Subject: Case packer for our box lines

Hello,

We equip packing halls for makers of small boxed goods. Most of them still fill shipping cartons by hand. We need an automatic gantry machine with two belts of its own: one brings boxes in, the other carries open cartons through, and the machine lifts the boxes from one into the other. We expect to take about 60 a year. It should be a middle-priced machine.

Boxes come in single file, 130 to 250 mm wide and 135 to 170 mm high. Three in a row measure about 360 mm and weigh up to 5 kg together. A typical carton takes two such rows of 150 mm wide boxes side by side; wider boxes go in as one row. We need six boxes packed in 20 seconds. Operators must be able to reset the carton guides by hand, without tools.

Our lines use 400 mm belts. The box belt must run 865 mm above the floor and the carton belt 235 mm, each within 5 mm. Both feed from the rear. We can move our feeders sideways to suit you.

With any doors shut, the machine must stay within 2.3 m long, 1.5 m deep and 2.2 m high, moving parts and mains lead included. It must weigh less than 400 kg, because it is moved by pallet truck.

The halls are dry, with cardboard dust. There is single-phase 220 V, of which the machine may draw 800 W, and compressed air at 5 bar. At an emergency stop or a power cut the axes must stop by themselves, the head must not sink, and the boxes must not fall. We fence the cell ourselves.

Regards,
Packing systems purchasing

**Design reasoning**

**Six boxes are two picks**

Three boxes at a time means two picks in 20 s, so 10 s a pick. I plan 7.45 s for a full cycle. The hardest move takes a row 721 mm across to the far side of the carton in 1.15 s. With a smooth profile that peaks at 1.5 × 721 / 1.15 = 940 mm/s and 6 × 0.721 / 1.15² = 3.3 m/s².

I estimate the moving masses at 23 kg for the bridge, 16 for the column, 7 for the slide, 4 for the gripper and 5 for the boxes: 55 kg on X, 32 on Y and 16 on Z.

**A low belt through the base, a high belt on top**

The belts differ by 630 mm in height. On separate stands they would have to be aligned with the robot at each site. I put both on one welded base, 1,800 × 1,200 × 500 mm; the cabinet screwed to its left end adds 200 mm. The carton belt runs through a 550 mm channel in it, and the box belt stands on the right-hand deck with the drives beneath. The base is 50 × 50 × 1.5 mm steel tube, mitred and welded.

Four aluminium posts, 56 × 100 mm, carry a beam at the rear and one at the front.

**A bridge held at both ends**

A bridge could overhang from the rear rails alone. With the column at its front limit, 32 kg would act 683 mm from the X axis: 214 N m, or about 2,060 N up and down on rails 104 mm apart. A third rail on the front beam turns that into a reaction of 314 × 683 / 930 = 231 N, so I add it. A shim picked between 0.5 and 1.5 mm lets the bridge lie on it unstrained.

The bridge is a 100 × 20 mm plate. Alone, it would sag 1.1 mm under the column at mid-span. The 12 × 141 mm back plate that carries the Y module stands on edge and has 42 times its second moment of area.

**X: fast without whirling**

X travels 870 mm. Its 20 mm ball screw spans 1,096 mm between bearings. With a root of about 17.2 mm it whirls near 1.89 × 10⁸ × 17.2 / 1,096² = 2,700 rpm, and I allow 80% of that, 2,160 rpm. At 1,000 mm/s any lead below 28 mm exceeds this. A 40 mm lead turns at 1,500 rpm.

The move needs 55 × 3.3 N plus about 40 N of drag, roughly 220 N before the inertia of screw and motor. Driving the steep screw directly, the 400 W servo has a rated thrust of only 180 N, so every long move would draw on its short-time peak. A 24 to 48 tooth belt reduction gives 2π × 0.9 × 1.27 × 2 / 0.040 = 359 N. The large pulley is keyed, because the screw sees twice the motor's torque.

**Y and Z share a module**

Both use a 16 × 10 screw, the same rails, carriage and extruded section. Y travels 400 mm. Its 100 W servo gives 181 N; the planned 1.4 m/s² needs 32 × 1.4 plus 35 N of drag, about 80 N.

Z travels 600 mm. Its 200 W servo gives 362 N against 157 N of weight and at most 16 × 4.3 = 69 N to accelerate. The weight puts 157 × 0.010 / 2π = 0.25 N m on the motor, and its spring-applied brake holds 1.3 N m.

The gripper needs nearly 700 mm in all. A longer screw would also fit under 2.2 m. I take the last 100 mm from a 32 mm guided cylinder instead. At 5 bar it pushes with 400 N, so when it is extended a row set too deep pushes it back, where the Z screw could press with 1,090 N.

**One gripper for every width**

Suction cups would need resetting for each box size. I use a flat foam face, 130 × 358 mm, with 60 holes. Each hole is fed through a 0.8 mm throttle, so an open one leaks little. With 15 open, the other 45 hold 45 × 177 mm² × 0.02 MPa = 159 N. Five kilograms at 3.3 m/s² and a friction of 0.5 need 82 N.

The vacuum tube is clipped on top of the gripper, and tube and clip stay within 61 mm of its middle. Beside the gripper the tube would reach 72 mm, 7 mm outside a row of 130 mm boxes, and could rub on the carton.

**Lining up boxes and cartons**

A pusher closes the box lane from 254 to 129 mm, which covers 130 to 250 mm boxes. The tip of the infeed guide stands 2 mm ahead of the open pusher, 252 mm from the opposite guide; at 250 mm it would leave the widest box no play. A second cylinder of the same kind stops the carton; its blade touches the carton ahead of the cylinder's end plate. The carton rails are fixed to sliding rods, which star knobs clamp. So is the short guide at the carton inlet, in line with the right rail. Fixed at the belt's edge, 202 mm from its middle, it would let cartons run into that rail's flare once the rail stood less than 171 mm out.

Each belt has a 40 W gearmotor under its rear half, giving 4 / 0.026 = 154 N of pull at about 0.2 m/s. A 360 mm row is replaced in 1.8 s while the gripper is away.

**Making sixty a year**

Sixty a year doesn't pay for casting tools. Sheet parts are laser cut and folded. Thick plates, carriages and blocks are milled from 6061. Posts, module covers and module bases are 6063 extrusions; the shared Y and Z base section uses about 90 m a year. Module bases carry stock on their rail seats, which are milled with both ends in one set-up. Rollers are drawn tube, crowned by 0.3 mm where they must steer the belt.

Motors, drives, screws, rails, cylinders, valves and most controls are bought.

**Stopping without power**

The stop button drops the contactor and dumps the cylinder air. X and Y have no holding brake, so I choose drives whose dynamic brake shorts the motor windings when power goes. I estimate runs of about 90 mm on X and 40 mm on Y from full speed. Past its range X has only 32 mm before its buffers, and Y 15 mm before the gripper hits a post or the X module, so the control must limit their speed near the ends, by a curve still to be calculated. The Z brake closes, and a pilot check valve holds the lift cylinder up. The vacuum ejector is fed ahead of the dump valve and its suction valve latches, so it goes on holding the boxes.

**Cables, assembly and service**

Three cable chains follow X, Y and Z. Mains gear sits behind a welded partition and screwed panels, and the main switch has its own hood; the cabinet behind the hand-opened door holds only 24 V.

The base is welded and coated first, then fitted with drives, valves and controls. Conveyors and axis modules are built on the bench. The carton belt goes in first, then the posts, the box belt and the beams, then X, the bridge, Y and Z, which are squared and then dowelled. The servo motors have in-line plugs, and grease needles reach the guide blocks and nuts through holes in the module walls.

**Check against the brief**

The model below doesn't have the rod lock, the stronger vacuum and the air reservoir that the stops need. It can't be released without them.

- Six boxes in 20 s: 14.9 s planned; to be tested. Z must average 420 of its 500 mm/s on the way down, and the carton change must fit in while the gripper is away.
- Row of 5 kg: met in the planned moves, 159 N of hold against 82 N.
- Box width: met from 130 to 247 mm. The pusher closes to 129 mm, the vacuum tube stays inside a 130 mm row, and a 247 mm box has 5 mm of play at the infeed guide. A 250 mm box has only 2 mm there and is to be tested. If it jams, guide and pusher must stand further back, which takes a cylinder with more than 125 mm of stroke.
- Box height: to be tested. A lifted 170 mm box clears the lane guide by 4 mm, if the foam is squeezed by 5 mm. If the foam springs back, the box hits by 1 mm, and the guide must be made lower.
- Two rows of 150 mm: met. The far row's centre is at x 724 mm and the reach starts at 710.
- Guides reset by hand: met, with star knobs on the carton rails and on the guide at the carton inlet.
- Belts: met, 400 mm wide, at 866 and 236 mm, both fed from the rear.
- Size: met, about 2.0 m long, 1.31 m deep with the mains lead, and 1.99 m high with Z at its top.
- Mass: met. My sum of the parts is about 340 kg, 60 kg under the limit; the first machine must be weighed. It has to travel on a pallet, because the 40 mm under the base is too low for a truck's forks.
- 800 W: to be tested. The motors' ratings add up to 780 W before losses and controls, though they don't all work at once. With the fan's 20 W and the controls' 67 W they would reach 867 W, so the draw through a cycle must be calculated and the drives' torque limits set to keep it under 800 W.
- Stops: not met yet, and to be tested on every machine. Brake, check valve and latched suction hold the head and the boxes at rest, but X and Y run on, and a lift cylinder stopped on its way down may sink until its trapped air carries it. It needs a spring-applied rod lock rated to stop a moving load, which adds mass to the slide. If the dynamic brake's pull falls with speed, X starts a 90 mm stop from 1,000 mm/s at 1² / 0.09 = 11.1 m/s². The row then needs 5 × (9.8 + 11.1 / 0.5) = 160 N, so the ejector must pull more than 0.02 MPa; how much has to be worked out, and it takes more air. If the compressed air itself fails, the boxes fall. The ejector needs a reservoir behind a non-return valve, sized to hold a row until it is set down or taken off by hand. That can mean minutes of steady flow, and a tank for it must still be shown to fit in the base.
- Cardboard dust: to be tested. The module covers leave a slot open on each side for the carriage, which needs a brush strip. The fan and vents of the drive bay need filter mats. Neither is in the model yet.
- Price: not costed. Whether it is middle-priced must be settled from suppliers' quotes before release.

design.py (build123d, millimetres) builds the pieces and their assembly, and ends with product, the parts list, where each made piece names the folder of its shop programs. Its other words: bodies: what moves as one, the first standing still; joins: how the copies of a body hold; joints: a tree, each at 0 in the pose drawn; stops: copies that meet at the end of a range; couples: gears, screws, belts and cables; cables: drawn only; order: each copy with the way it comes from, and how far; show: about six seconds of the product at work; yearly: how many are made in a year; spec: the ratings, loads, sizes and flows of such a product; drives: what moves each axis; tools: tool points with their payload; tolerances: datums, sizes and fits that matter, by piece. Part 1 of 5:

FILE: design.py
"""Gantry case packer: a three-axis screw-driven robot with an area vacuum gripper, a product belt and a carton belt."""

import math
from collections import defaultdict
from types import SimpleNamespace as Sizes

from build123d import *


RIGHT, LEFT, BACK, FRONT, UP, DOWN = (1, 0, 0), (-1, 0, 0), (0, 1, 0), (0, -1, 0), (0, 0, 1), (0, 0, -1)
CUT = Mode.SUBTRACT
CLEARANCE = {3: 3.4, 4: 4.5, 5: 5.5, 6: 6.6, 8: 9, 10: 11}
COUNTERBORE = {4: 7.5, 5: 9.5, 6: 11, 8: 14}
PITCH = {3: 0.5, 4: 0.7, 5: 0.8, 6: 1, 8: 1.25, 12: 1.75, 20: 2.5}
CLINCH_HOLE = {3: 4.2, 4: 5.4, 5: 6.4}
LEAD_IN, FLAT, FLAT_LONG = 0.5, 1, 18
HOUSING_FIT, JOURNAL_FIT = -0.01, 0.005  # bearing seats M7 and k5
DOWEL, DOWEL_DEPTH, DOWEL_DRILL = (4, 20), 14, 3.8  # ISO 2338 m6 in H7 holes, reamed through both pieces once they are aligned
LINE = 0.6  # depth of the V lines along the extrusions

# Base. Heights count from its underside.
FEET = 40
LENGTH, DEPTH, DECK = 2000, 1200, 500
CABINET, CHANNEL_LEFT, CHANNEL_RIGHT = 200, 500, 1050
TUBE, TUBE_WALL, TUBE_CORNER = 50, 1.5, 3
SHEET, DECK_PLATE = 1.5, 2
FLAG_SHEET, BRACKET_SHEET, ARM_SHEET = 1, 2, 3
FRAME_TOP = DECK - DECK_PLATE
OPENING = FRAME_TOP - 2 * TUBE
PANEL_GAP, TAB, TAB_THICK, TAB_HOLE = 2, 30, 4, 12
LEFT_BAY, RIGHT_BAY, SIDE_BAY = CHANNEL_LEFT - CABINET - 2 * TUBE, LENGTH - CHANNEL_RIGHT - 2 * TUBE, DEPTH - 2 * TUBE
PANEL_Z = FRAME_TOP / 2
LEFT_PANEL_X, RIGHT_PANEL_X = (CABINET + CHANNEL_LEFT) / 2, (CHANNEL_RIGHT + LENGTH) / 2
DECK_SCREW = 26
FAN, FAN_HOLES = (307, 44), 105
INLET, INLET_SIZE, INLET_DEPTH = (309, -102), (100, 98), 40
MAINS_INLET, AIR_INLET = (8, -2), (0, -32)
TOOTHED_WASHER, FAN_FLANGE, FAN_EARTH, SWITCH_EARTH = 0.5, 4, (207, -60), (0, -25)
SWITCH_Z, SWITCH_SIZE, SWITCH_DEPTH = 17, (92, 245), 22
SWITCH_SCREWS = [(x, z) for x in (-36, 36) for z in (4, -110)]
ROCKER_Z, PORT_Z, PORT_HOLE_Z = 76, 13, -55
DOOR, LATCH_Z = (1090, 386), -14
MAGNET, MAGNET_AT, DOOR_RIB, DOOR_RIB_Z = (8, 3), 19, (880, 24, 14), 75
DOOR_GAP, DOOR_STOP_Y, FINGER_LIP = 2, 110, 16
HINGE_AT, HINGE, HINGE_BOLT, HINGE_BOSS, HINGE_LUG = (9, 12), (14, 46), 6, 1.5, (16, 20)  # its axis lies behind the door's face and in from its rear edge
DOOR_SWING = 114.5  # the door's face then meets the edge of its opening
STRAP, STRAP_X = (70, 46, 2), 204
HOOD, HOOD_Z, HOOD_HOLE = (58, 190, 40), 10, (-55, 25)  # closes the back of the mains switch
PARTITION_X, PARTITION_SHEET, PARTITION_HOLE = 1395, 1, 50  # the mains gear is shut in to the right of it
VENT_X = -175
FOOT_PAD, FOOT_Y, WELD_NUT_HOLE = (44, 80, 4), (120, DEPTH - 120), 24  # each foot stands under a cross tube

# Gantry.
POST, POST_PORTS, POST_LINES = (56, 100), (19, 41), 29
POST_X, FRONT_Y, REAR_Y = (1200, 1840), 100, 1030
POST_FOOT, FOOT_HOLES = (120, 110, 12), (48, 40)
POST_PAD, POST_TUBE, CABLE_CLIPS = (98, 8), 103, (650, 830, 990)  # pad and the cross tube inside each pair of posts
FRONT_POST, REAR_POST = 633, 570
GUSSET, GUSSET_TIP, GUSSET_HOLES, GUSSET_FOOT, GUSSET_SEAT = (30, 20, 100), 12, (33, 72), 17, 8
FRONT_BEAM, REAR_BEAM = (837, 1908, 104, 20), (1126, 1930, 170, 15)
FRONT_RAIL, FRONT_BLOCKS, BRIDGE_SHIM = (840, 1906), 30, 1
MIRROR, MIRROR_FRONT, MIRROR_DROP = (110, 86), FRONT_BEAM[2] / 2 + SHEET, 5
MIRROR_SCREW_X, MIRROR_SCREW_Y, MIRROR_SCREW_Z = (-500, 0, 500), (-35, 35), 8
POST_Z = DECK + POST_FOOT[2]

# Linear modules: x runs from the driven end
BASE_WALL, BASE_FLOOR, COVER_WALL, IDLE_PLATE, MOTOR_WEB, BUFFER = 10, 10, 2.5, 14, 6, 4
RAIL, RAIL_PITCH, GUIDE_BLOCK, BLOCK_HOLES = (15, 12.5), 60, (57, 34, 24), 13  # EGR15 rail, EGH15CA block
NOTCH, RETAINER, RETAINER_HOLES, LOCK_NUT = 16, (44, 3), 17, 8
CLEAT, COVER_HOLES, CLEAT_HOLES = (14, 60, 10), 24, 10
PULLEY_TEETH, PULLEY_TIP, PULLEY_WIDTH, PULLEY_GAP = 24, 37, 21, 9  # HTD 5M, for a 15 mm belt
KEYED_TEETH, KEYED_TIP = 48, 75.2  # on the long X screw, which is steep and geared down so that it doesn't whirl
KEY, KEYWAY = (4, 16), (2.5, 1.8)  # DIN 6885 A key, and its depth in shaft and hub
STANDOFF, BELT_COVER, BELT_TAKE_UP, COVER_SCREW = 32, 42, 3, 4
SHIM, MOTOR_FLANGE = 0.5, 9
SENSOR_EARS, FLAG_HOLES, FLAG, HOME, OVERRUN = 9.5, 11, 30, 12, 1  # a limit sensor trips OVERRUN past the range
LONG_FLAG = 110  # it keeps the limit sensors of X and Y covered all the way to the buffers
GREASE_HOLE, BLOCK_NIPPLE, NUT_NIPPLE = 6.5, (24, 20), (-7, 9)  # a needle reaches each flush nipple through the wall of the base
SMALL = dict(wide=135, wall=48, high=72, rail=38, axis=32, boss=20, carriage=138, blocks=40, wing_screw=5, wing_holes=(-61, -34, 34, 61), screw=16, lead=10,
             nut=(28, 45), flange=(48, 40), circle=38, nut_screw=5, journal=12, seat=10, bearing=(12, 28, 8), size="Small")  # DIN 69051 nut, 7001 bearings
LARGE = dict(wide=170, wall=60, high=90, rail=52, axis=38, boss=26, carriage=138, blocks=40, wing_screw=6, wing_holes=(-38, 38), screw=20, lead=40,
             nut=(36, 54), flange=(58, 44), circle=47, nut_screw=6, journal=15, seat=12, bearing=(15, 32, 9), size="Large")  # four starts, DIN 69051 nut, 7002 bearings
X_MOTOR = Sizes(flange=80, length=112, pilot=70, circle=90, screw=6, shaft=14, reach=35)
Y_MOTOR = Sizes(flange=40, length=100, pilot=30, circle=46, screw=4, shaft=8, reach=25)
Z_MOTOR = Sizes(flange=60, length=150, pilot=50, circle=70, screw=5, shaft=14, reach=30)
# Past each end of the range, X has 32 before its buffers and Z 8, and Y leaves the gripper 15 before the front posts and the X module
# From full speed the drives stop X, Y and Z in 29, 9 and 6
X_AXIS = Sizes(**LARGE, name="X", length=1080, at=885, travel=(-780, 90), motor=X_MOTOR, gearing=KEYED_TEETH // PULLEY_TEETH, fold=98.1, inset=0, mounts=(240, 420, 660, 840), grease=600, flag=LONG_FLAG)
Y_AXIS = Sizes(**SMALL, name="Y", length=742, at=425, travel=(-255, 145), motor=Y_MOTOR, gearing=1, fold=0, inset=68, mounts=(135, 375, 615), grease=500, flag=LONG_FLAG)
Z_AXIS = Sizes(**SMALL, name="Z", length=762, at=98, travel=(-17, 583), motor=Z_MOTOR, gearing=1, fold=70, inset=0, mounts=(291, 471, 711), grease=655, flag=FLAG)
Y_MOTOR_PLATE = 12
X_ORIGIN = (903, REAR_Y, POST_Z + REAR_POST + REAR_BEAM[3])
BRIDGE_X, BRIDGE_Z, CARRIAGE_X = 1720, X_ORIGIN[2] + X_AXIS.high + 3, X_ORIGIN[0] + X_AXIS.at
BRIDGE, BRIDGE_Y, BRIDGE_FOOT = (100, 20), (65, 1118), 940  # behind BRIDGE_FOOT it widens over the carriage
Y_ORIGIN = (1695, 917, 1283)
BACK_PLATE, BACK_PLATE_Y, BACK_PLATE_SCREWS, BRIDGE_GUSSETS = (12, 141), (260, 900), (300, 480, 670, 870), (350, 830)
ADAPTER, ADAPTER_Z = 12, (1150, 1645)
HEAD_Y = Y_ORIGIN[1] - Y_AXIS.at
Z_ORIGIN = (Y_ORIGIN[0] - Y_AXIS.high - 3 - ADAPTER, HEAD_Y, 1880)
SLIDE, SLIDE_Z = (10, 138), (1150, Z_ORIGIN[2] - Z_AXIS.at + Z_AXIS.carriage / 2)
SLIDE_X = Z_ORIGIN[0] - Z_AXIS.high - 3 - SLIDE[0]
RIB, RIB_Z, RIB_SCREWS, RIB_SEAT = (16, 48, 14), (1305, 1840), (1825, 1715, 1535, 1340), 8

# Cable chains: width, height, bend radius, fixed run, moving run; then the length of the end that is a piece of its own.
X_CHAIN, Y_CHAIN, Z_CHAIN = (76, 22, 65, 165, 425, 25), (60, 20, 70, 305, 150, 25), (35, 20, 43, 335, 505, 480)
CHAIN_PITCH, CHAIN_WALL, CHAIN_HOLE, CHAIN_HOLES = 25, 3, 12, 11
CHAIN_SAG = {"X": 30, "Y": 6, "Z": 0}  # how far the moving run drops toward the bend
X_LOOP, Y_LOOP, Z_LOOP = (1375, 1172, 1176), (1738, 405, 1432.5), (1531, HEAD_Y + 103, 1888)
X_TRAY, X_TRAY_SCREWS, X_TRAY_Z = (960, 1880), (1000, 1290, 1580, 1860), 16
Y_TRAY, Y_TRAY_SCREWS = (310, 890), (380, 620, 860)
Y_ARM_Y, Y_ARM_SCREWS = Y_LOOP[1] + Y_CHAIN[4] - CHAIN_HOLE, (1440, 1460)

# Guided cylinders: x runs from the front face into the body.
LIFT = Sizes(body=(144, 112, 48), rods=40, rod=14, piston_rod=16, stroke=100, plate=(12, 110, 44), tail=192, holes=[(x, y) for x in (29, 115) for y in (-22, 22)])
PUSH = Sizes(body=(165, 83, 36), rods=27, rod=12, piston_rod=10, stroke=125, plate=(10, 81, 24), tail=265, holes=[(x, y) for x in (30, 54) for y in (-14, 14)])
LIFT_AT, COLLAR = (SLIDE_X - LIFT.body[2] / 2, HEAD_Y, 1155), (22, 25)
PLATE_GAP, TOOL_HOLES, BLADE_HOLES = 2, (30, 7), 35

# Gripper.
GRIPPER, GRIPPER_AT, GRIPPER_END, FOAM = (130, 344, 48), (1490, HEAD_Y, 1028), 6, 20
GASKET, GASKET_GAP, O_RING, O_RING_GROOVE = 1, 0.8, (17, 1.5), (2, 1.15)
GRIPPER_WALL, GRIPPER_RIBS, GRIPPER_PORTS = 4, 25, [(x, z) for x in (-55, 55) for z in (10, 38)]
SUCTION = [(23 * i, 28 * (k - 5.5)) for i in range(-2, 3) for k in range(12)]
GRIPPER_PLATE, GRIPPER_SCREWS, SPACERS, SPACER_TUBE = (70, 170, 10), 75, (13, 40), (14, 7)
SPACER = LIFT_AT[2] - PLATE_GAP - LIFT.plate[0] - GRIPPER_AT[2] - GRIPPER[2] - GRIPPER_PLATE[2]
EJECTOR_Y, THROTTLE = 125, 0.8  # with 15 holes open, 55 L/min leak in at -0.2 bar and the other 45 hold 160 N
ELBOW_AT, ELBOW = (0, 36, 14), (11, 18)  # the push-in elbow on the ejector's air port points to the left
TUBE_CLIP = (-51, 108)  # it holds the ejector's tube on top of the gripper

# Conveyors: x across from the middle, y as in the machine, z from the middle of the side members.
PRODUCT_BELT, CARTON_BELT = (1572, 0, 798), (785, 0, 168)
PROFILE, SIDE_X, SIDE_Y = 30, 217, (90, 1190)  # 30 series, slot 8
INNER, OUTER = SIDE_X - PROFILE / 2, SIDE_X + PROFILE / 2
BELT, BELT_THICK, ROLLER, SNUB = 400, 2, 52, 40  # the belts are stretched by 0.1 %, to 320 N
CROWN = (0.3, 120)  # end and drive rollers fall by this over each end, which keeps the belt in the middle
ROLLER_BORE, ROLLER_AXLE, SNUB_AXLE = 24, 15, 17
NOSE, AXLE_END = 20, SIDE_X + 8.5
ROLLER_Y = (SIDE_Y[0] - NOSE, SIDE_Y[1] + NOSE)
BED, BED_Y, BED_SCREWS = 2, (102, 1178), (150, 640, 1130)
DRIVE, SNUBS, GEARMOTOR_SHAFT, GEARMOTOR_Y = (924, -81), [(887, -48), (961, -48)], 774, 759
CHEEK, CHEEK_Y, CHEEK_Z, HANGER, TIE_BAR = 10, (700, 975), (-122, -38), 8, (50, 8)
HANGER_NUTS, HANGER_SCREWS, TIE_BARS, GUARD_Y, GUARD_POSTS = (709, 865), (745, 830), (725, 860), 849, (824, 874)
GEARMOTOR_HOLES, STUB, TIE_BAR_HOLES, CHEEK_EARTH = 33.2, 25, 16, (712, -81)
LEG_X, LEG_Y, CARTON_LEG_Y, LEG_PLATE, LEG_SPACER, LEG_NUTS = (-157, 100), (187, 1073), (310, 1073), (60, 10), 12, 17
LEG_TOP = -PROFILE - LEG_SPACER - LEG_PLATE[1]
LEG, LEG_FLANGE, FLANGE_HOLES = (30, 168), (56, 12, 44, 24), 21
SOLE_X, SOLE_Y, SOLE = (-231, 201), ((60, 350), (1030, 1110)), 2
SOLE_EARS, SOLE_EAR_Y, SOLE_EAR, HEAD_HOLE = 252, (350, 1030), 30, 16  # screwed down from above, beside the conveyor
CARTON_LEG = CARTON_BELT[2] + LEG_TOP - TUBE - SHEET - SOLE
STAND_Y, STAND_Z, TOP_BAR = (408, 760), (-30, 417), 10
ROD, ROD_Z, ROD_RISE, CLAMP_HOLES, ROD_HOLE = (10, 210), (187, 375), 15, 20, 7
RAIL_X, CARTON_RAIL, FLARE, FLARE_ANGLE = 160, (450, 32, 2), 100, 18
LANE_X = 15  # the rails are set this far to the right, so that the gripper reaches the carton's far row
STOP_AT, STOP_BRACKET_Y, STOP_BRACKET_Z = (288, 245, 127), (159, 219), (-28, 158)
STOP_CHEEK, STOP_CHEEK_Z, STOP_CHEEK_SCREWS, STOP_BLADE = (176, 8), (55, 164), (70, 107.5, 145), (108, 82, 4)
STOP_PAD = (80, 60, 26)  # it stands 2 ahead of the cylinder's end plate, so the carton meets only the pad
PUSHER_AT, PUSHER_BAR, PUSHER_MOUNT = (74, 465, 89.5), (265, 675, 32, 10), (90, 232, 190, 15)
PUSHER_FACE = PUSHER_AT[0] - PLATE_GAP - PUSH.plate[0] - PUSHER_BAR[3]
MOUNT_NUTS, ROW_SENSOR, RISER = 55, (105, 530, 100, 76), (22, 140, 25)
INFEED_AT, INFEED, INFEED_ANGLE, INFEED_Y = (50, 700), (440, 18, 20), 11, 860  # it leads the boxes in beside the pusher bar
END_STOP_Y = 240
GUIDES = dict(left=(262, 1190, 58, (300, 730, 1150)), right=(380, 1190, 45, (660, 1150)))
INLET_GUIDE, INLET_RODS = (990, 1150, 40, 40), (1005, 1110)  # front and rear end, height and flare; then where its rods lie
SENSOR_LEG, SENSOR_HOLES, SENSOR_X = 30, 12.7, 12
SENSOR_RISE = {"Sensor bracket": 105, "Short sensor bracket": 58, "Tall sensor bracket": 140, "End sensor bracket": 105}
END_SENSOR_X = -38  # it stands in over the belt, and sees the first box between the end stop and the pusher bar

# Console.
POLE_AT, POLE, POLE_WALL, POLE_COLLAR, COLLAR_FLOOR, COLLAR_HOLES = (347, 1075), 38, 1.5, (56, 35), 5, 16.6
POLE_PAD, CONSOLE_PAD, POLE_HOLE = (120, 6), (104, 3), 28
CONSOLE_Z, CONSOLE_WIDE = 1087, 217
CONSOLE = [(67, 0), (-58, 0), (-58, 80), (-17, 231), (67, 231)]
BUTTONS, STOP_BUTTON, BUTTON_Z, SCREEN = (-72, -25, 22), 72, 35, (192, 138)

# Electrics and air
POWER_RAIL, CONTROL_RAIL, DIN_RAIL = (1650, 600), (600, 330), 420
DRIVES, DRIVE_Y, DRIVE_EARS = (1640, 1720, 1800), 780, 86
DUCT_Y, DUCT, DUCT_SCREWS = dict(front=260, middle=480, rear=910), (40, 60, 2), 35  # width, height, wall; the screws' distance from each end
DUCT_X = {"Short duct": (1120, 1380), "Long duct": (1410, 1880)}
TRUNKING_X, TRUNKING, TRUNKING_SCREWS = (380, 1100), 60, (560, 1000)  # across the channel, in line with the middle ducts
VALVES, VALVE_EARS, REGULATOR, REGULATOR_EARS, DUMP_VALVE, DUMP_EARS = (1300, 690), 52, (1265, 130), 28, (1355, 130), 30
BOARD_AT, BOARD, BOARD_THICK, BOARD_HOLES, BOARD_STANDOFF = (760, 150), (110, 70), 1.6, (50, 30), 10
BOARD_TERMINALS, FEED_TERMINAL, CHANNELS = 28, -35, (-28, 0, 28)
DECK_HOLES = {"belt": (1686, 375, 32), "spare": (1373, 720, 26), "motor": (1165, 1110, 32), "chain": (1915, 1118, 60)}
CABINET_HOLE, BUSHED = (DUCT_Y["middle"], 150, 90), ("belt", "motor", "chain")
MOTOR_PLUG = (40, 16, 14)


def corners(a, b):
    return [(i * a, k * b) for i in (-1, 1) for k in (-1, 1)]


def against(way):
    return tuple(-v for v in way)


def block(x0, x1, y0, y1, z0, z1, mode=Mode.ADD):
    with Locations(((x0 + x1) / 2, (y0 + y1) / 2, (z0 + z1) / 2)):
        Box(abs(x1 - x0), abs(y1 - y0), abs(z1 - z0), mode=mode)


def slab(long, wide, z0, z1, mode=Mode.ADD):
    block(-long / 2, long / 2, -wide / 2, wide / 2, z0, z1, mode)


def rounds(points, way, d, length, mode=Mode.ADD):
    with Locations(*[Plane(p, z_dir=way) for p in points]):
        Cylinder(d / 2, length, align=(Align.CENTER, Align.CENTER, Align.MIN), mode=mode)


def drill(points, way, d, depth):
    rounds(points, way, d, depth, CUT)


def tap(points, way, m, depth=None):
    drill(points, way, m, depth or 3 * m)


def clear(points, way, m, depth):
    drill(points, way, CLEARANCE[m], depth)


def counterbore(points, way, m, seat_depth, depth):
    drill(points, way, COUNTERBORE[m], seat_depth)
    clear(points, way, m, depth)


def seat(at, way, d, depth):
    """A fitting bore with its lead-in."""
    drill([at], way, d, depth)
    with Locations(Plane(at, z_dir=way)):
        Cone(d / 2 + LEAD_IN, d / 2, LEAD_IN, align=(Align.CENTER, Align.CENTER, Align.MIN), mode=CUT)


def ream(points, way, through=None):
    """A dowel hole; a blind one ends in the point of its drill."""
    drill(points, way, DOWEL[0], through or DOWEL_DEPTH)
    if not through:
        with Locations(*[Plane(p, z_dir=way).offset(DOWEL_DEPTH) for p in points]):
            Cone(DOWEL_DRILL / 2, 0, 0.3 * DOWEL_DRILL, align=(Align.CENTER, Align.CENTER, Align.MIN), mode=CUT)


def figure(plane, outline):
    """A sketch through (u, v) corners; a third number rounds that corner."""
    with BuildSketch(plane) as sketch:
        Polygon(*[p[:2] for p in outline], align=None)
        for radius in {p[2] for p in outline if len(p) > 2}:
            spots = [p[:2] for p in outline if p[2:] == (radius,)]
            fillet([v for v in sketch.vertices() if any(math.dist((v.X, v.Y), p) < 1e-4 for p in spots)], radius)
    return sketch.sketch


def prism(plane, outline, length, mode=Mode.ADD):
    extrude(figure(plane, outline), length, dir=plane.z_dir, mode=mode)


def oblong(u, v, long, wide, radius=0):
    return [(u + i * long / 2, v + k * wide / 2, radius)[:3 if radius else 2] for i, k in ((-1, -1), (1, -1), (1, 1), (-1, 1))]


def mirrored(half):
    return [*half, *[(-p[0], *p[1:]) for p in reversed(half)]]


def slots(plane, points, d, travel, angle, depth):
    with BuildSketch(plane) as sketch:
        with Locations(*points):
            SlotCenterToCenter(travel, d, rotation=angle)
    extrude(sketch.sketch, depth, dir=plane.z_dir, mode=CUT)


def spun(outline):
    """Revolves (radius, z) corners about z."""
    revolve(figure(Plane.XZ, outline), Axis.Z)


def shaft_flat(d, z0):
    """For a set screw, on the +x side of a shaft along z."""
    block(d / 2 - FLAT, d, -d, d, z0, z0 + FLAT_LONG, CUT)


def along_x(x):
    """Sketch plane of (y, z) corners."""
    return Plane.YZ.offset(x)


def along_y(y):
    """Sketch plane of (x, z) corners; it extrudes toward the front."""
    return Plane.XZ.offset(-y)


def folded(plane, path, t, length):
    """Bent sheet: path is one face, the metal lies to its left, and the inside radius is t."""
    ways = [(Vector(*b) - Vector(*a)).normalized() for a, b in zip(path, path[1:])]
    face, back = [], []
    for p, a, b in zip(path, [ways[0], *ways], [*ways, ways[-1]]):
        shift = Vector(-a.Y - b.Y, a.X + b.X) * (t / (1 + a.dot(b)))
        turn = a.cross(b).Z
        radii = [(), ()] if abs(turn) < 1e-9 else [(2 * t,), (t,)] if turn > 0 else [(t,), (2 * t,)]
        face.append((*p, *radii[0]))
        back.append((p[0] + shift.X, p[1] + shift.Y, *radii[1]))
    prism(plane, face + back[::-1], length)


def tray(long, wide, deep, t=SHEET, sides=4):
    """A box of sheet, open toward +z, with its corners closed to 0.4; with three sides the +y one is left off."""
    a, b, far = long / 2, wide / 2, wide / 2 - 2 * t * (sides == 4)
    folded(along_y(far), [(-a, deep), (-a, 0), (a, 0), (a, deep)], t, far + b - 2 * t)
    folded(along_x(2 * t - a), [(-b, deep), (-b, 0), (b, 0), (b, deep)][:sides], t, long - 4 * t)
    for s in (-1, 1):
        block(s * a, s * (a - t), t + 0.4 - b, b - (t + 0.4) * (sides == 4), 2 * t + 0.5, deep)
        if s < 0 or sides == 4:
            block(0.4 - a, a - 0.4, s * b, s * (b - t), 2 * t + 0.5, deep)


def band(plane, wheels, thick, wide):
    """An endless belt, anticlockwise round (u, v, radius) wheels; a negative radius lies outside the loop."""
    with BuildSketch(plane) as sketch:
        for grow, mode in ((thick, Mode.ADD), (0, CUT)):
            circles = [(Vector(u, v), r + grow if r > 0 else r - thick + grow) for u, v, r in wheels]
            runs = []
            for (a, ra), (b, rb) in zip(circles, circles[1:] + circles[:1]):
                turn = math.atan2((b - a).Y, (b - a).X) - math.acos((ra - rb) / (b - a).length)
                out = Vector(math.cos(turn), math.sin(turn))
                runs.append((a + out * ra, b + out * rb))
            with BuildLine():
                for (start, end), (after, _) in zip(runs, runs[1:] + runs[:1]):
                    Line(start, end)
                    TangentArc(end, after, tangent=(end - start).normalized())
            make_face(mode=mode)
    extrude(sketch.sketch, wide, dir=plane.z_dir)


def turned(outline):
    with BuildPart() as part:
        spun(outline)
    return part.part


def plate(long, wide, thick, holes=(), windows=()):
    """A flat blank on z = 0 with (x, y, d) holes and (x, y, long, wide) windows."""
    with BuildPart() as part:
        slab(long, wide, 0, thick)
        for d in {h[2] for h in holes}:
            drill([(x, y, 0) for x, y, size in holes if size == d], UP, d, thick)
        for window in windows:
            prism(Plane.XY, oblong(*window), thick, CUT)
    return part.part


# ---- Welded base


def frame_tube(length, mitred=(False, False), holes=()):
    """Box tube along x; mitres leave the -y side long. holes: (x, side, d)."""
    h = TUBE / 2
    with BuildPart() as part:
        prism(along_x(0), oblong(0, 0, TUBE, TUBE, TUBE_CORNER), length)
        prism(along_x(0), oblong(0, 0, TUBE - 2 * TUBE_WALL, TUBE - 2 * TUBE_WALL, TUBE_CORNER - TUBE_WALL), length, CUT)
        for end, way, cut in zip((0, length), (1, -1), mitred):
            if cut:
                prism(Plane.XY.offset(-h), [(end - way, -h - 1), (end + way * (TUBE + 1), h + 1), (end - way, h + 1)], TUBE, CUT)
        for x, side, d in [(0.75 * length, 1, 4), *holes]:  # the first is the weld vent
            drill([(x, side * h, 0)], (0, -side, 0), d, TUBE_WALL)
    return part.part


def make_long_rail():
    return frame_tube(LENGTH - CABINET, (True, True))


def make_corner_upright():
    return frame_tube(FRAME_TOP, (True, True))


def make_inner_upright():
    return frame_tube(FRAME_TOP - TUBE, (False, True))


def make_left_top_rail():
    return frame_tube(CHANNEL_LEFT - CABINET, (True, True), [(DECK_SCREW, -1, 3.6)])


def make_right_top_rail():
    return frame_tube(LENGTH - CHANNEL_RIGHT, (True, True))


def make_cross_tube():
    return frame_tube(SIDE_BAY)


def make_foot_tube():
    return frame_tube(SIDE_BAY, holes=[(y - TUBE, 1, WELD_NUT_HOLE) for y in FOOT_Y])


def make_channel_stringer():
    return frame_tube(CHANNEL_RIGHT - CHANNEL_LEFT, holes=[(CARTON_BELT[0] + x - CHANNEL_LEFT, -1, HEAD_HOLE) for x in LEG_X])


def make_panel_tab():
    with BuildPart() as part:
        block(0, TAB, 0, TAB, 0, TAB_THICK)
        tap([(TAB_HOLE, TAB_HOLE, 0)], UP, 4, TAB_THICK)
    return part.part


def post_pad(to_edge):
    """From the tube at the deck's edge, on -x, to the one inside the post."""
    with BuildPart() as part:
        block(TUBE - to_edge, POST_TUBE - TUBE / 2, -POST_PAD[0] / 2, POST_PAD[0] / 2, 0, POST_PAD[1])
        tap([(x, y, 0) for x, y in corners(*FOOT_HOLES)], UP, 8, POST_PAD[1])
    return part.part


def make_left_post_pad():
    return post_pad(POST_X[0] - CHANNEL_RIGHT)


def make_right_post_pad():
    return post_pad(LENGTH - POST_X[1])


def collar_holes(x=0, y=0):
    return [(x, y, POLE_HOLE), *[(x + u, y + v, CLEARANCE[4]) for u, v in corners(COLLAR_HOLES, COLLAR_HOLES)]]


def make_pole_pad():
    return plate(LEFT_BAY, *POLE_PAD, collar_holes(POLE_AT[0] - LEFT_PANEL_X))


def make_foot_pad():
    return plate(*FOOT_PAD, [(0, 0, 13)])


def make_left_deck():
    x, y = POLE_AT[0] - LEFT_PANEL_X, POLE_AT[1] - DEPTH / 2
    screws = [(CABINET + DECK_SCREW - LEFT_PANEL_X, s * (DEPTH - TUBE) / 2, 5.5) for s in (-1, 1)]
    return plate(CHANNEL_LEFT - CABINET, DEPTH, DECK_PLATE, collar_holes(x, y) + screws)


def make_right_deck():
    holes = [(x + u, y + v, 10) for x in POST_X for y in (FRONT_Y, REAR_Y) for u, v in corners(*FOOT_HOLES)]
    holes += [(PRODUCT_BELT[0] + x, y, 10) for x in LEG_X for y in LEG_Y] + list(DECK_HOLES.values())
    return plate(LENGTH - CHANNEL_RIGHT, DEPTH, DECK_PLATE, [(x - RIGHT_PANEL_X, y - DEPTH / 2, d) for x, y, d in holes])


CHANNEL_FLOOR_X = (CHANNEL_LEFT + CHANNEL_RIGHT) / 2
CHANNEL_SCREWS = {4: [(x, DUCT_Y["middle"]) for x in TRUNKING_SCREWS], 5: [(CARTON_BELT[0] + s * SOLE_EARS, y) for s in (-1, 1) for y in SOLE_EAR_Y]}


def make_channel_floor():
    holes = [(CARTON_BELT[0] + x, y, HEAD_HOLE) for x in LEG_X for y in CARTON_LEG_Y] + [(x, y, CLINCH_HOLE[m]) for m, group in CHANNEL_SCREWS.items() for x, y in group]
    well = (CARTON_BELT[0] + 12 - CHANNEL_FLOOR_X, sum(CHEEK_Y) / 2 - DEPTH / 2, 504, 300, 4)  # for the belt's drive
    return plate(CHANNEL_RIGHT - CHANNEL_LEFT + 78, SIDE_BAY - 4, SHEET, [(x - CHANNEL_FLOOR_X, y - DEPTH / 2, d) for x, y, d in holes], [well])


FLOOR_SCREWS = dict(drives=[(x, DRIVE_Y + s * DRIVE_EARS) for x in DRIVES for s in (-1, 1)], rail=[(POWER_RAIL[0] + s * (DIN_RAIL / 2 - 10), POWER_RAIL[1]) for s in (-1, 1)],
                    **{name: [(x, y) for x in (x0 + DUCT_SCREWS, x1 - DUCT_SCREWS) for y in DUCT_Y.values()] for name, (x0, x1) in DUCT_X.items()},
                    valves=[(VALVES[0], VALVES[1] + s * VALVE_EARS) for s in (-1, 1)], dump=[(DUMP_VALVE[0], DUMP_VALVE[1] + s * DUMP_EARS) for s in (-1, 1)],
                    regulator=[(REGULATOR[0] + s * REGULATOR_EARS, REGULATOR[1]) for s in (-1, 1)], earth=[(1700, 150)])
FLOOR_Z = TUBE + SHEET
DUCT_Z = FLOOR_Z + DUCT[1] / 2


def make_drive_floor():
    return plate(RIGHT_BAY + 20, SIDE_BAY - 4, SHEET, [(x - RIGHT_PANEL_X, y - DEPTH / 2, CLINCH_HOLE[4]) for group in FLOOR_SCREWS.values() for x, y in group])


def make_partition():
    """x counts from the middle of the base's depth; y is the height."""
    a, under = DEPTH / 2 - SHEET - 1, FRAME_TOP - TUBE
    with BuildPart() as part:
        prism(Plane.XY, mirrored([(a, FLOOR_Z), (a, under), (SIDE_BAY / 2, under), (SIDE_BAY / 2, FRAME_TOP)]), PARTITION_SHEET)
        drill([(y - DEPTH / 2, DUCT_Z, 0) for y in DUCT_Y.values()], UP, PARTITION_HOLE, PARTITION_SHEET)
    return part.part


def sole_plate(end):
    y, reach = SOLE_EAR_Y[end], SOLE_EARS + 10
    with BuildPart() as part:
        block(*SOLE_X, *SOLE_Y[end], 0, SOLE)
        prism(Plane.XY, oblong(0, y, 2 * reach, SOLE_EAR, 4), SOLE)
        clear([(x, CARTON_LEG_Y[end], 0) for x in LEG_X], UP, 8, SOLE)
        clear([(s * SOLE_EARS, y, 0) for s in (-1, 1)], UP, 5, SOLE)
    return part.part


def make_front_sole_plate():
    return sole_plate(0)


def make_rear_sole_plate():
    return sole_plate(1)


def panel_screws(bay):
    return corners(bay / 2 - TAB_HOLE, OPENING / 2 - TAB_HOLE)


def panel(bay, holes=(), windows=(), screwed=True):
    return plate(bay - 2 * PANEL_GAP, OPENING - 2 * PANEL_GAP, SHEET, [*holes, *[(x, y, 5) for x, y in panel_screws(bay) if screwed]], windows)


def make_fan_panel():
    return panel(RIGHT_BAY, [(*FAN, 114), *[(FAN[0] + x, FAN[1] + y, 4.5) for x, y in corners(FAN_HOLES / 2, FAN_HOLES / 2)]], [(*INLET, *INLET_SIZE)])


def make_switch_panel():
    return panel(LEFT_BAY, windows=[(0, SWITCH_Z, *SWITCH_SIZE)], screwed=False)


def make_vent_panel():
    return panel(RIGHT_BAY, windows=[(VENT_X + x, 14 * k, 90, 5, 2) for x in (-110, 0, 110) for k in range(2, 10)])


def make_rear_panel():
    return panel(LEFT_BAY)


def make_end_panel():
    return panel(SIDE_BAY)


def make_switch_recess():
    with BuildPart() as part:
        tray(SWITCH_SIZE[0] + 2 * SHEET, SWITCH_SIZE[1] + 2 * SHEET, SWITCH_DEPTH)
        prism(Plane.XY, oblong(0, HOOD_Z, HOOD[0] - 8, HOOD[1] - 10, 4), SHEET, CUT)
        drill([(x, y, 0) for x, y in SWITCH_SCREWS], UP, CLINCH_HOLE[3], SHEET)
    return part.part


def make_switch_hood():
    with BuildPart() as part:
        tray(*HOOD)
        drill([(0, HOOD_HOLE[0], 0)], UP, HOOD_HOLE[1], SHEET)
    return part.part


def make_switch_plate():
    holes = [(0, PORT_HOLE_Z, 16), *[(0, PORT_Z + s * 12.5, 3.4) for s in (-1, 1)], *[(x, y, 3.4) for x, y in SWITCH_SCREWS]]
    return plate(SWITCH_SIZE[0] - 4, SWITCH_SIZE[1] - 4, SHEET, holes, [(0, ROCKER_Z, 29, 22), (0, PORT_Z, 10, 18)])  # KCD4 and DE-9 cut-outs


INLET_SCREWS = [(MAINS_INLET[0] + s * 20, MAINS_INLET[1]) for s in (-1, 1)]


def make_inlet_recess():
    with BuildPart() as part:
        tray(INLET_SIZE[0] + 2 * SHEET, INLET_SIZE[1] + 2 * SHEET, INLET_DEPTH)
        prism(Plane.XY, oblong(*MAINS_INLET, 28, 20), SHEET, CUT)  # IEC 60320 C14 cut-out
        drill([(x, y, 0) for x, y in INLET_SCREWS], UP, CLINCH_HOLE[3], SHEET)
        drill([(*AIR_INLET, 0)], UP, 16.5, SHEET)
    return part.part


def make_cabinet_shell():
    with BuildPart() as part:
        tray(DEPTH, DECK, CABINET - 1)
        prism(Plane.XY, oblong(0, 0, DOOR[0] + 2 * DOOR_GAP, DOOR[1] + 2 * DOOR_GAP), SHEET, CUT)
    return part.part


def make_cabinet_strap():
    return plate(*STRAP, [(CABINET + DECK_SCREW - STRAP_X, 0, 5.5)])


CABINET_SCREWS = {4: [(CONTROL_RAIL[0] + s * (DIN_RAIL / 2 - 10), CONTROL_RAIL[1]) for s in (-1, 1)], 3: [(BOARD_AT[0] + u, BOARD_AT[1] + v) for u, v in corners(*BOARD_HOLES)]}


def make_cabinet_back():
    holes = [(DEPTH / 2 + u, PANEL_Z + v, 5) for u, v in panel_screws(SIDE_BAY)] + [CABINET_HOLE] + [(y, z, CLINCH_HOLE[m]) for m, group in CABINET_SCREWS.items() for y, z in group]
    return plate(DEPTH - 2 * SHEET, DECK - 2 * SHEET, SHEET, [(y - DEPTH / 2, z - DECK / 2, d) for y, z, d in holes])


def make_door():
    return plate(*DOOR, SHEET, windows=[(0, LATCH_Z, 76, 102, 6)])


def make_door_rib():
    long, wide, deep = DOOR_RIB
    with BuildPart() as part:
        folded(along_x(-long / 2), [(-wide / 2, deep), (-wide / 2, 0), (wide / 2, 0), (wide / 2, deep)], SHEET, long)
    return part.part


def make_door_stop():
    with BuildPart() as part:
        block(-22, 38, -20, 20, 0, MAGNET[1])
        drill([(MAGNET_AT, 0, 0)], UP, MAGNET[0] + 0.2, MAGNET[1])
    return part.part


def make_hinge_lug():
    """The hinge's axis is its origin; its -x edge is welded to the door."""
    long, wide = HINGE_LUG
    with BuildPart() as part:
        block(SHEET - HINGE_AT[0], SHEET - HINGE_AT[0] + long, -wide / 2, wide / 2, 0, TAB_THICK)
        drill([(0, 0, 0)], UP, HINGE_BOLT + 0.5, TAB_THICK)
    return part.part


# ---- Console


def make_pole():
    return ring(POLE - 2 * POLE_WALL, POLE, CONSOLE_Z - DECK - 2 * COLLAR_FLOOR)


def make_pole_collar():
    r, bore, high = POLE_COLLAR[0] / 2, POLE / 2 + 0.1, POLE_COLLAR[1]
    with BuildPart() as part:
        spun([(13, 0), (r, 0), (r, high - 1), (r - 1, high), (bore + LEAD_IN, high), (bore, high - LEAD_IN), (bore, COLLAR_FLOOR), (13, COLLAR_FLOOR)])
        tap([(x, y, 0) for x, y in corners(COLLAR_HOLES, COLLAR_HOLES)], UP, 4)
        tap([(r, 0, high / 2)], LEFT, 6, 12)
    return part.part


def screen_plane():
    (x0, z0), (x1, z1) = CONSOLE[2:4]
    return Plane(((x0 + x1) / 2, 0, (z0 + z1) / 2), x_dir=FRONT, z_dir=(z0 - z1, 0, x1 - x0))


def make_console_face():
    with BuildPart() as part:
        folded(along_y(CONSOLE_WIDE / 2), CONSOLE[::-1], SHEET, CONSOLE_WIDE)
        prism(screen_plane().offset(-SHEET), oblong(0, 0, *SCREEN), SHEET, CUT)  # 7 inch panel cut-out
        drill([(CONSOLE[1][0], y, BUTTON_Z) for y in (*BUTTONS, STOP_BUTTON)], RIGHT, 22.4, SHEET)  # IEC 60947-5-1, 22 mm
        drill([(0, 0, 0)], UP, POLE_HOLE, SHEET)
        clear([(x, y, 0) for x, y in corners(COLLAR_HOLES, COLLAR_HOLES)], UP, 4, SHEET)
    return part.part


def make_console_pad():
    return plate(CONSOLE_PAD[0], CONSOLE_WIDE, CONSOLE_PAD[1], collar_holes())


def make_console_side():
    with BuildPart() as part:
        prism(Plane.XY, [CONSOLE[0], *[(*p, 2 * SHEET) for p in CONSOLE[1:4]], CONSOLE[4]], SHEET)
    return part.part


CONSOLE_SCREWS = corners(CONSOLE_WIDE / 2 - TAB_HOLE, CONSOLE[4][1] / 2 - SHEET - TAB_HOLE)


def make_console_back():
    return plate(CONSOLE_WIDE + 2 * SHEET, CONSOLE[4][1], SHEET, [(x, y, 5) for x, y in CONSOLE_SCREWS])


# ---- Posts and beams


def post(length):
    a, b = POST[0] / 2, POST[1] / 2
    with BuildPart() as part:
        lines = [(a - LINE * (u == 0), s * POST_LINES + u) for s in (-1, 1) for u in (-LINE, 0, LINE)]
        half = [(LINE, -b), (a - 1, -b), (a, 1 - b), *lines, (a, b - 1), (a - 1, b), (LINE, b)]
        prism(Plane.XY, [(0, LINE - b), *half, (0, b - LINE), *[(-x, y) for x, y in reversed(half)]], length)
        prism(Plane.XY, mirrored([(12, 4 - b), (12, 16 - b), (a - 4, 16 - b), (a - 4, -9), (a - 9, -6), (a - 9, 6), (a - 4, 9), (a - 4, b - 16), (12, b - 16), (12, b - 4)]), length, CUT)
        drill([(x, y, 0) for x, y in corners(*POST_PORTS)], UP, 6.8, length)
        for z, way in ((0, UP), (length, DOWN)):
            tap([(x, y, z) for x, y in corners(*POST_PORTS)], way, 8)
        for s in (-1, 1):
            tap([(s * a, 0, z) for h in GUSSET_HOLES for z in (h, length - h)], (-s, 0, 0), 6, 9)
    return part.part


def make_front_post():
    return post(FRONT_POST)


def make_rear_post():
    return post(REAR_POST)


def make_post_foot():
    t = POST_FOOT[2]
    with BuildPart() as part:
        slab(*POST_FOOT[:2], 0, t)
        counterbore([(x, y, t) for x, y in corners(*FOOT_HOLES)], DOWN, 8, 8, t)
        counterbore([(x, y, 0) for x, y in corners(*POST_PORTS)], UP, 8, 8, t)
        counterbore([(s * (POST[0] / 2 + GUSSET_FOOT), 0, 0) for s in (-1, 1)], UP, 6, 6.5, t)
    return part.part


def make_gusset():
    long, thick, high = GUSSET
    with BuildPart() as part:
        prism(along_y(thick / 2), [(0, 0), (long, 0), (long, 14), (GUSSET_TIP, high), (0, high)], thick)
        counterbore([(long, 0, z) for z in GUSSET_HOLES], LEFT, 6, long - GUSSET_SEAT, long)
        tap([(GUSSET_FOOT, 0, 0)], UP, 6)
    return part.part


TOP_GUSSETS = (POST_X[0] + POST[0] / 2 + GUSSET_FOOT, POST_X[1] - POST[0] / 2 - GUSSET_FOOT)


def rail_holes(x0, x1):
    count = int((x1 - x0 - 20) // RAIL_PITCH)
    return [(x0 + x1) / 2 + (k - count / 2) * RAIL_PITCH for k in range(count + 1)]


def beam(x0, x1, wide, thick):
    """Shared features of both beams; x is the machine's."""
    block(x0, x1, -wide / 2, wide / 2, 0, thick)
    counterbore([(x + u, v, thick) for x in POST_X for u, v in corners(*POST_PORTS)], DOWN, 8, thick - 6.5, thick)
    counterbore([(x, 0, thick) for x in TOP_GUSSETS], DOWN, 6, thick - 7, thick)


def make_front_beam():
    x0, x1, wide, thick = FRONT_BEAM
    with BuildPart() as part:
        beam(*FRONT_BEAM)
        chamfer(part.edges().filter_by(Axis.Z).group_by(Axis.Y)[0], 2 * SHEET)  # clears the bends of the polished cover
        tap([(x, 0, thick) for x in rail_holes(*FRONT_RAIL)], DOWN, 4)
        for x, way in ((x0, RIGHT), (x1, LEFT)):
            tap([(x, y, MIRROR_SCREW_Z) for y in MIRROR_SCREW_Y], way, 4)
        tap([((x0 + x1) / 2 + x, -wide / 2, MIRROR_SCREW_Z) for x in MIRROR_SCREW_X], BACK, 4)
    return part.part


def make_rear_beam():
    with BuildPart() as part:
        beam(*REAR_BEAM)
        counterbore([(X_ORIGIN[0] + x, s * X_AXIS.rail, 0) for x in X_AXIS.mounts for s in (-1, 1)], UP, 6, 7, REAR_BEAM[3])
        ream(REAR_BEAM_DOWELS, UP, REAR_BEAM[3])
    return part.part

def make_mirror_cover():
    """Its front lies on z = 0, and its top flange toward -y."""
    x0, x1 = FRONT_BEAM[:2]
    long, (deep, high) = x1 - x0 + 2 * SHEET, MIRROR
    y = high / 2 - MIRROR_DROP - MIRROR_SCREW_Z
    with BuildPart() as part:
        tray(long, high, deep, sides=3)
        drill([(-long / 2, y, MIRROR_FRONT + v) for v in MIRROR_SCREW_Y], RIGHT, 5, long)
        drill([(x, y, 0) for x in MIRROR_SCREW_X], UP, 5, SHEET)
    return part.part


# ---- Linear modules


def end_screws(m):
    return [(s * (m.wide / 2 - 5), z) for s in (-1, 1) for z in (6, m.wall - 6)]


def end_dowels(m, x=0):
    return [(x, s * (m.wide / 2 - 5), 16) for s in (-1, 1)]


def back_dowels(m):
    return [(x, m.wide / 2 - 5, 0) for x in (m.mounts[0], m.mounts[-1])]


def wing_dowels(m):
    return [(0, s * (m.wide / 2 - 5.75), m.high + 3) for s in (-1, 1)]


def rail_seat(m):
    """From the edge of the screw's trough to the shoulder that the rail is pressed against."""
    return m.boss + 4, m.rail + RAIL[0] / 2


def hidden_side(m):
    return -1 if m is Z_AXIS else 1


def cleat_screws(m):
    return [(s * CLEAT_HOLES, m.high - COVER_WALL - CLEAT[2] / 2) for s in (-1, 1)]


def rail_span(m):
    return m.inset + 5, m.length - 5


def groove(m):
    return m.wall - 21


def sensors(m):
    """(x, side) of the two limit sensors and the home sensor."""
    side, past = hidden_side(m), m.flag / 2 + OVERRUN
    return [(m.at + m.travel[0] - past, side), (m.at + m.travel[1] + past, side), (m.at - HOME, 1)]


def bearing_plate(m):
    return 2 * m.bearing[2] + 4


def motor_screws(m):
    k = m.motor.circle / math.sqrt(8)
    return [(y, m.axis - m.fold + z) for y, z in corners(k, k)]


def nut_screws(m):
    k = m.circle / math.sqrt(8)
    return corners(k, k)


def block_screws(m):
    return [(x + u, y + v) for x, y in corners(m.blocks, m.rail) for u, v in corners(BLOCK_HOLES, BLOCK_HOLES)]


def wing_screws(m):
    return [(x, s * (m.wide / 2 - 5.75)) for x in m.wing_holes for s in (-1, 1)]


def plate_foot(m):
    return m.axis - m.fold - m.motor.flange / 2 - 5


def standoffs(m):
    return [(s * (m.wide / 2 - 7), z) for s in (-1, 1) for z in (plate_foot(m) + 7, m.high - 7)]


def foot_screws(m):
    """They hold the belt cover to the edge of the drive plate."""
    return [(COVER_SCREW - bearing_plate(m), s * (m.wide / 2 - 20), plate_foot(m)) for s in (-1, 1)]


def cover_span(m):
    return plate_foot(m) - SHEET, m.high + 2


def module_base(m):
    w, g, inner, (trough, shoulder) = m.wide / 2, groove(m), m.wide / 2 - BASE_WALL, rail_seat(m)
    low, high = [[(w - LINE * (u == 0), z + u) for u in (-LINE, 0, LINE)] for z in (g - 16, m.wall - 2.5)]
    with BuildPart() as part:
        prism(along_x(0), mirrored([(w - 0.5, 0), (w, 0.5), *low, (w, g - 1.8), (w - 2, g - 1.8), (w - 2, g + 1.8), (w, g + 1.8), *high, (w, m.wall - 0.5), (w - 0.5, m.wall), (inner, m.wall),
                                    (inner, BASE_FLOOR + 2), (shoulder, BASE_FLOOR + 2), (shoulder, BASE_FLOOR), (trough, BASE_FLOOR), (trough, 6)]), m.length)
        tap([(x, s * m.rail, 0) for x in rail_holes(*rail_span(m)) for s in (-1, 1)], UP, 4, BASE_FLOOR)
        tap([(x, s * m.rail, 0) for x in m.mounts for s in (-1, 1)], UP, 6, BASE_FLOOR)
        for x, way in ((0, RIGHT), (m.length, LEFT)):
            tap([(x, y, z) for y, z in end_screws(m)], way, 4, 14)
            ream(end_dowels(m, x), way)
        ream(back_dowels(m), UP)
        for side in (-1, 1):
            drill([(m.grease, side * w, BASE_FLOOR + BLOCK_NIPPLE[1])], (0, -side, 0), GREASE_HOLE, BASE_WALL)
        drill([(m.grease - m.blocks, hidden_side(m) * w, m.axis + NUT_NIPPLE[1])], (0, -hidden_side(m), 0), GREASE_HOLE, BASE_WALL)
        for x, side in sensors(m):
            tap([(x + s * SENSOR_EARS, side * w, g) for s in (-1, 1)], (0, -side, 0), 3, BASE_WALL)
        if m.inset:
            tap([(m.inset - bearing_plate(m) / 2, s * (m.rail - 6), 0) for s in (-1, 1)], UP, 5, BASE_FLOOR)
        if m is X_AXIS:
            tap([(x - X_ORIGIN[0], w, X_TRAY_Z) for x in X_TRAY_SCREWS], FRONT, 4, BASE_WALL)
    return part.part


def make_x_base():
    return module_base(X_AXIS)


def make_y_base():
    return module_base(Y_AXIS)


def make_z_base():
    return module_base(Z_AXIS)


def module_cover(m):
    e, top, t = m.wide / 2 - 13.5, m.high, COVER_WALL
    half = [(e - 1, top), (e, top - 1), (e, top - 15), (e - t, top - 15), (e - t, top - t)] if m is X_AXIS else [(31, top), (e, top - 8), (e, top - 8 - t), (31, top - t)]
    with BuildPart() as part:
        prism(along_x(0), mirrored(half), m.length)
        clear([(x, s * COVER_HOLES, top) for x in (CLEAT[0] / 2, m.length - CLEAT[0] / 2) for s in (-1, 1)], DOWN, 4, t)
    return part.part


def make_x_cover():
    return module_cover(X_AXIS)


def make_y_cover():
    return module_cover(Y_AXIS)


def make_z_cover():
    return module_cover(Z_AXIS)


def make_cover_cleat():
    with BuildPart() as part:
        slab(*CLEAT[:2], 0, CLEAT[2])
        tap([(0, s * COVER_HOLES, 0) for s in (-1, 1)], UP, 4, CLEAT[2])
        tap([(-CLEAT[0] / 2, s * CLEAT_HOLES, CLEAT[2] / 2) for s in (-1, 1)], RIGHT, 4, CLEAT[0])
    return part.part


def carriage(m):
    h, w, wing, low, deck, top = m.carriage / 2, m.wide / 2, m.wide / 2 - 11.5, BASE_FLOOR + GUIDE_BLOCK[2], m.high - (18 if m is X_AXIS else 14), m.high + 3
    with BuildPart() as part:
        prism(along_x(-h), mirrored([(m.boss, m.axis - m.nut[0] / 2 - 5), (m.boss, low), (wing, low), (wing, m.wall + 2), (w, m.wall + 2), (w, top), (wing, top), (wing, deck)]), m.carriage)
        block(-h, NOTCH - h, -m.flange[1] / 2 - 0.5, m.flange[1] / 2 + 0.5, 0, deck, CUT)
        seat((NOTCH - h, 0, m.axis), RIGHT, m.nut[0], m.nut[1] - 8)
        drill([(-h, 0, m.axis)], RIGHT, m.screw + 3, m.carriage)
        tap([(NOTCH - h, y, m.axis + z) for y, z in nut_screws(m)], RIGHT, m.nut_screw)
        counterbore([(x, y, deck) for x, y in block_screws(m)], DOWN, 4, deck - low - 14.5, deck - low)
        tap([(x, y, top) for x, y in wing_screws(m)], DOWN, m.wing_screw)
        ream(wing_dowels(m), DOWN)
        for side in (-1, 1):
            tap([(s * FLAG_HOLES, side * w, m.wall + 16) for s in (-1, 1)], (0, -side, 0), 3)
            drill([(NOTCH - h + NUT_NIPPLE[0], side * wing, m.axis + NUT_NIPPLE[1])], (0, -side, 0), GREASE_HOLE, wing)
    return part.part


def make_large_carriage():
    return carriage(X_AXIS)


def make_small_carriage():
    return carriage(Z_AXIS)


def fixed_bearing_seat(m):
    t, (_, outer, wide) = bearing_plate(m), m.bearing
    seat((-t, 0, m.axis), RIGHT, outer, 2 * wide + SHIM)
    drill([(-t, 0, m.axis)], RIGHT, outer - 5, t)
    tap([(-t, y, m.axis + z) for y, z in corners(RETAINER_HOLES, RETAINER_HOLES)], RIGHT, 4)


def drive_plate(m):
    """Carries the screw's fixed bearings and the folded motor, which slides to tighten the belt."""
    t, z, size = bearing_plate(m), m.axis - m.fold, m.motor.flange
    with BuildPart() as part:
        block(-t, 0, -m.wide / 2, m.wide / 2, plate_foot(m), m.high)
        fixed_bearing_seat(m)
        prism(along_x(MOTOR_WEB - t), oblong(0, z - 5, size + 2, size + 14, 5.5), t, CUT)
        slots(along_x(-t), [(0, z)], m.motor.pilot + 0.4, BELT_TAKE_UP, 90, t)
        slots(along_x(-t), motor_screws(m), CLEARANCE[m.motor.screw], BELT_TAKE_UP, 90, t)
        counterbore([(-t, y, v) for y, v in end_screws(m) + cleat_screws(m)], RIGHT, 4, t - 15, t)
        tap([(-t, y, v) for y, v in standoffs(m)], RIGHT, 4)
        tap(foot_screws(m), UP, 3)
        ream(end_dowels(m), LEFT, t)
    return part.part


def make_x_drive_plate():
    return drive_plate(X_AXIS)


def make_z_drive_plate():
    return drive_plate(Z_AXIS)


def make_y_bearing_block():
    """It is located by the shoulders that locate the rails."""
    m = Y_AXIS
    half = rail_seat(m)[1] - 0.03
    with BuildPart() as part:
        block(-bearing_plate(m), 0, -half, half, BASE_FLOOR, m.high - 14)
        fixed_bearing_seat(m)
        counterbore([(-bearing_plate(m) / 2, s * (m.rail - 6), m.high - 14) for s in (-1, 1)], DOWN, 5, 6, m.high)
    return part.part


def end_outline(m):
    return mirrored([(m.wide / 2, 0, 4), (m.wide / 2, m.high - 12, 8), (m.wide / 2 - 26, m.high, 8)])


def make_y_motor_plate():
    m = Y_AXIS
    with BuildPart() as part:
        prism(along_x(-Y_MOTOR_PLATE), end_outline(m), Y_MOTOR_PLATE)
        seat((-Y_MOTOR_PLATE, 0, m.axis), RIGHT, m.motor.pilot, Y_MOTOR_PLATE)
        tap([(0, y, z) for y, z in motor_screws(m)], LEFT, 4, Y_MOTOR_PLATE)
        counterbore([(-Y_MOTOR_PLATE, y, z) for y, z in end_screws(m) + cleat_screws(m)], RIGHT, 4, 5, Y_MOTOR_PLATE)
        ream(end_dowels(m), LEFT, Y_MOTOR_PLATE)
    return part.part


def idle_plate(m):
    with BuildPart() as part:
        prism(along_x(0), end_outline(m), IDLE_PLATE)
        seat((0, 0, m.axis), RIGHT, 26, 9)  # H7 for a 6000 bearing, which has 1 to float
        drill([(0, 0, m.axis)], RIGHT, 20, 10.5)
        prism(along_x(IDLE_PLATE - 1), oblong(0, m.axis, m.wide - 60, 32, 4), 1, CUT)
        counterbore([(IDLE_PLATE, y, z) for y, z in end_screws(m) + cleat_screws(m)], LEFT, 4, 4.5, IDLE_PLATE)
        ream(end_dowels(m), RIGHT, IDLE_PLATE)
    return part.part


def make_large_end_cap():
    return idle_plate(X_AXIS)


def make_small_end_cap():
    return idle_plate(Z_AXIS)


def make_bearing_retainer():
    return plate(RETAINER[0], *RETAINER, [(0, 0, 25), *[(x, y, 4.5) for x, y in corners(RETAINER_HOLES, RETAINER_HOLES)]])


def belt_cover(m):
    low, high = cover_span(m)
    with BuildPart() as part:
        tray(m.wide + 4, high - low, BELT_COVER)
        clear([(y, z - (low + high) / 2, 0) for y, z in standoffs(m)], UP, 4, SHEET)
        clear([(y, (low - high) / 2, SHEET + STANDOFF + COVER_SCREW) for _, y, _ in foot_screws(m)], BACK, 3, SHEET)
    return part.part


def make_x_belt_cover():
    return belt_cover(X_AXIS)


def make_z_belt_cover():
    return belt_cover(Z_AXIS)


def sensor_flag(long):
    with BuildPart() as part:
        folded(along_x(-long / 2), [(0, 6), (0, -6), (6.5, -15), (6.5, -26)], FLAG_SHEET, long)
        clear([(s * FLAG_HOLES, 0, 0) for s in (-1, 1)], BACK, 3, FLAG_SHEET)
    return part.part


def make_sensor_flag():
    return sensor_flag(FLAG)


def make_long_sensor_flag():
    return sensor_flag(LONG_FLAG)


# ---- Bridge, column and head: y is the machine's on the bridge, z on the column


def make_bridge_plate():
    (wide, t), (y0, y1) = BRIDGE, BRIDGE_Y
    back, foot = Y_ORIGIN[0] - BRIDGE_X, CARRIAGE_X - BRIDGE_X
    with BuildPart() as part:
        prism(Plane.XY, [(-wide / 2, y0), (wide / 2, y0), (wide / 2, BRIDGE_FOOT, 20), (foot + wide / 2, BRIDGE_FOOT), (foot + wide / 2, y1), (-wide / 2, y1)], t)
        counterbore([(foot + x, REAR_Y + y, t) for x, y in wing_screws(X_AXIS)], DOWN, 6, 7, t)
        counterbore([(x, FRONT_Y + y, t) for x, y in FRONT_BLOCK_SCREWS], DOWN, 4, 5.5 + BRIDGE_SHIM, t)
        counterbore([(back + BACK_PLATE[0] / 2, y, 0) for y in BACK_PLATE_SCREWS] + [(back + BACK_PLATE[0] + GUSSET_FOOT, y, 0) for y in BRIDGE_GUSSETS], UP, 6, 7, t)
        tap([(X_ARM_X - BRIDGE_X, y, t) for y in X_ARM_SCREWS], DOWN, 5)
        ream(BRIDGE_DOWELS, UP, t)
    return part.part


def make_bridge_shim():  # picked from 0.5 to 1.5, so that the bridge lies on its carriage unstrained
    return plate(BRIDGE[0], GUIDE_BLOCK[1], BRIDGE_SHIM, [(x, y, CLEARANCE[4]) for x, y in FRONT_BLOCK_SCREWS])


X_ARM_X, X_ARM_SCREWS = X_LOOP[0] + X_CHAIN[4] - CHAIN_HOLE, (1060, 1090)
Y_MOUNTS = [(Y_ORIGIN[1] - x, Y_ORIGIN[2] + s * Y_AXIS.rail) for x in Y_AXIS.mounts for s in (-1, 1)]
Z_MOUNTS = [(s * Z_AXIS.rail, Z_ORIGIN[2] - x) for x in Z_AXIS.mounts for s in (-1, 1)]
BACK_PLATE_Z = BRIDGE_Z + BRIDGE[1]
FRONT_BLOCK_SCREWS = [(s * FRONT_BLOCKS + x, y) for s in (-1, 1) for x, y in corners(BLOCK_HOLES, BLOCK_HOLES)]
REAR_BEAM_DOWELS = [(X_ORIGIN[0] + x, y, 0) for x, y, _ in back_dowels(X_AXIS)]
BRIDGE_DOWELS = [(CARRIAGE_X - BRIDGE_X, REAR_Y + y, 0) for _, y, _ in wing_dowels(X_AXIS)]
BACK_PLATE_DOWELS = [(0, Y_ORIGIN[1] - x, Y_ORIGIN[2] + y - BACK_PLATE_Z) for x, y, _ in back_dowels(Y_AXIS)]
ADAPTER_DOWELS = [(0, 0, Y_ORIGIN[2] + y) for _, y, _ in wing_dowels(Y_AXIS)] + [(0, -y, Z_ORIGIN[2] - x) for x, y, _ in back_dowels(Z_AXIS)]
SLIDE_DOWELS = [(0, y, Z_ORIGIN[2] - Z_AXIS.at) for _, y, _ in wing_dowels(Z_AXIS)]
Z_FIXED_END, Z_MOVING_END = Z_LOOP[2] - Z_CHAIN[3] + CHAIN_HOLE, Z_LOOP[2] - Z_CHAIN[4] + CHAIN_HOLE


def make_back_plate():
    t, high = BACK_PLATE
    with BuildPart() as part:
        block(0, t, *BACK_PLATE_Y, 0, high)
        clear([(0, y, z - BACK_PLATE_Z) for y, z in Y_MOUNTS], RIGHT, 6, t)
        tap([(0, y, z) for y in BRIDGE_GUSSETS for z in GUSSET_HOLES], RIGHT, 6, t)
        tap([(t / 2, y, 0) for y in BACK_PLATE_SCREWS], UP, 6)
        tap([(t / 2, y, high) for y in Y_TRAY_SCREWS], DOWN, 4)
        ream(BACK_PLATE_DOWELS, RIGHT, t)
    return part.part
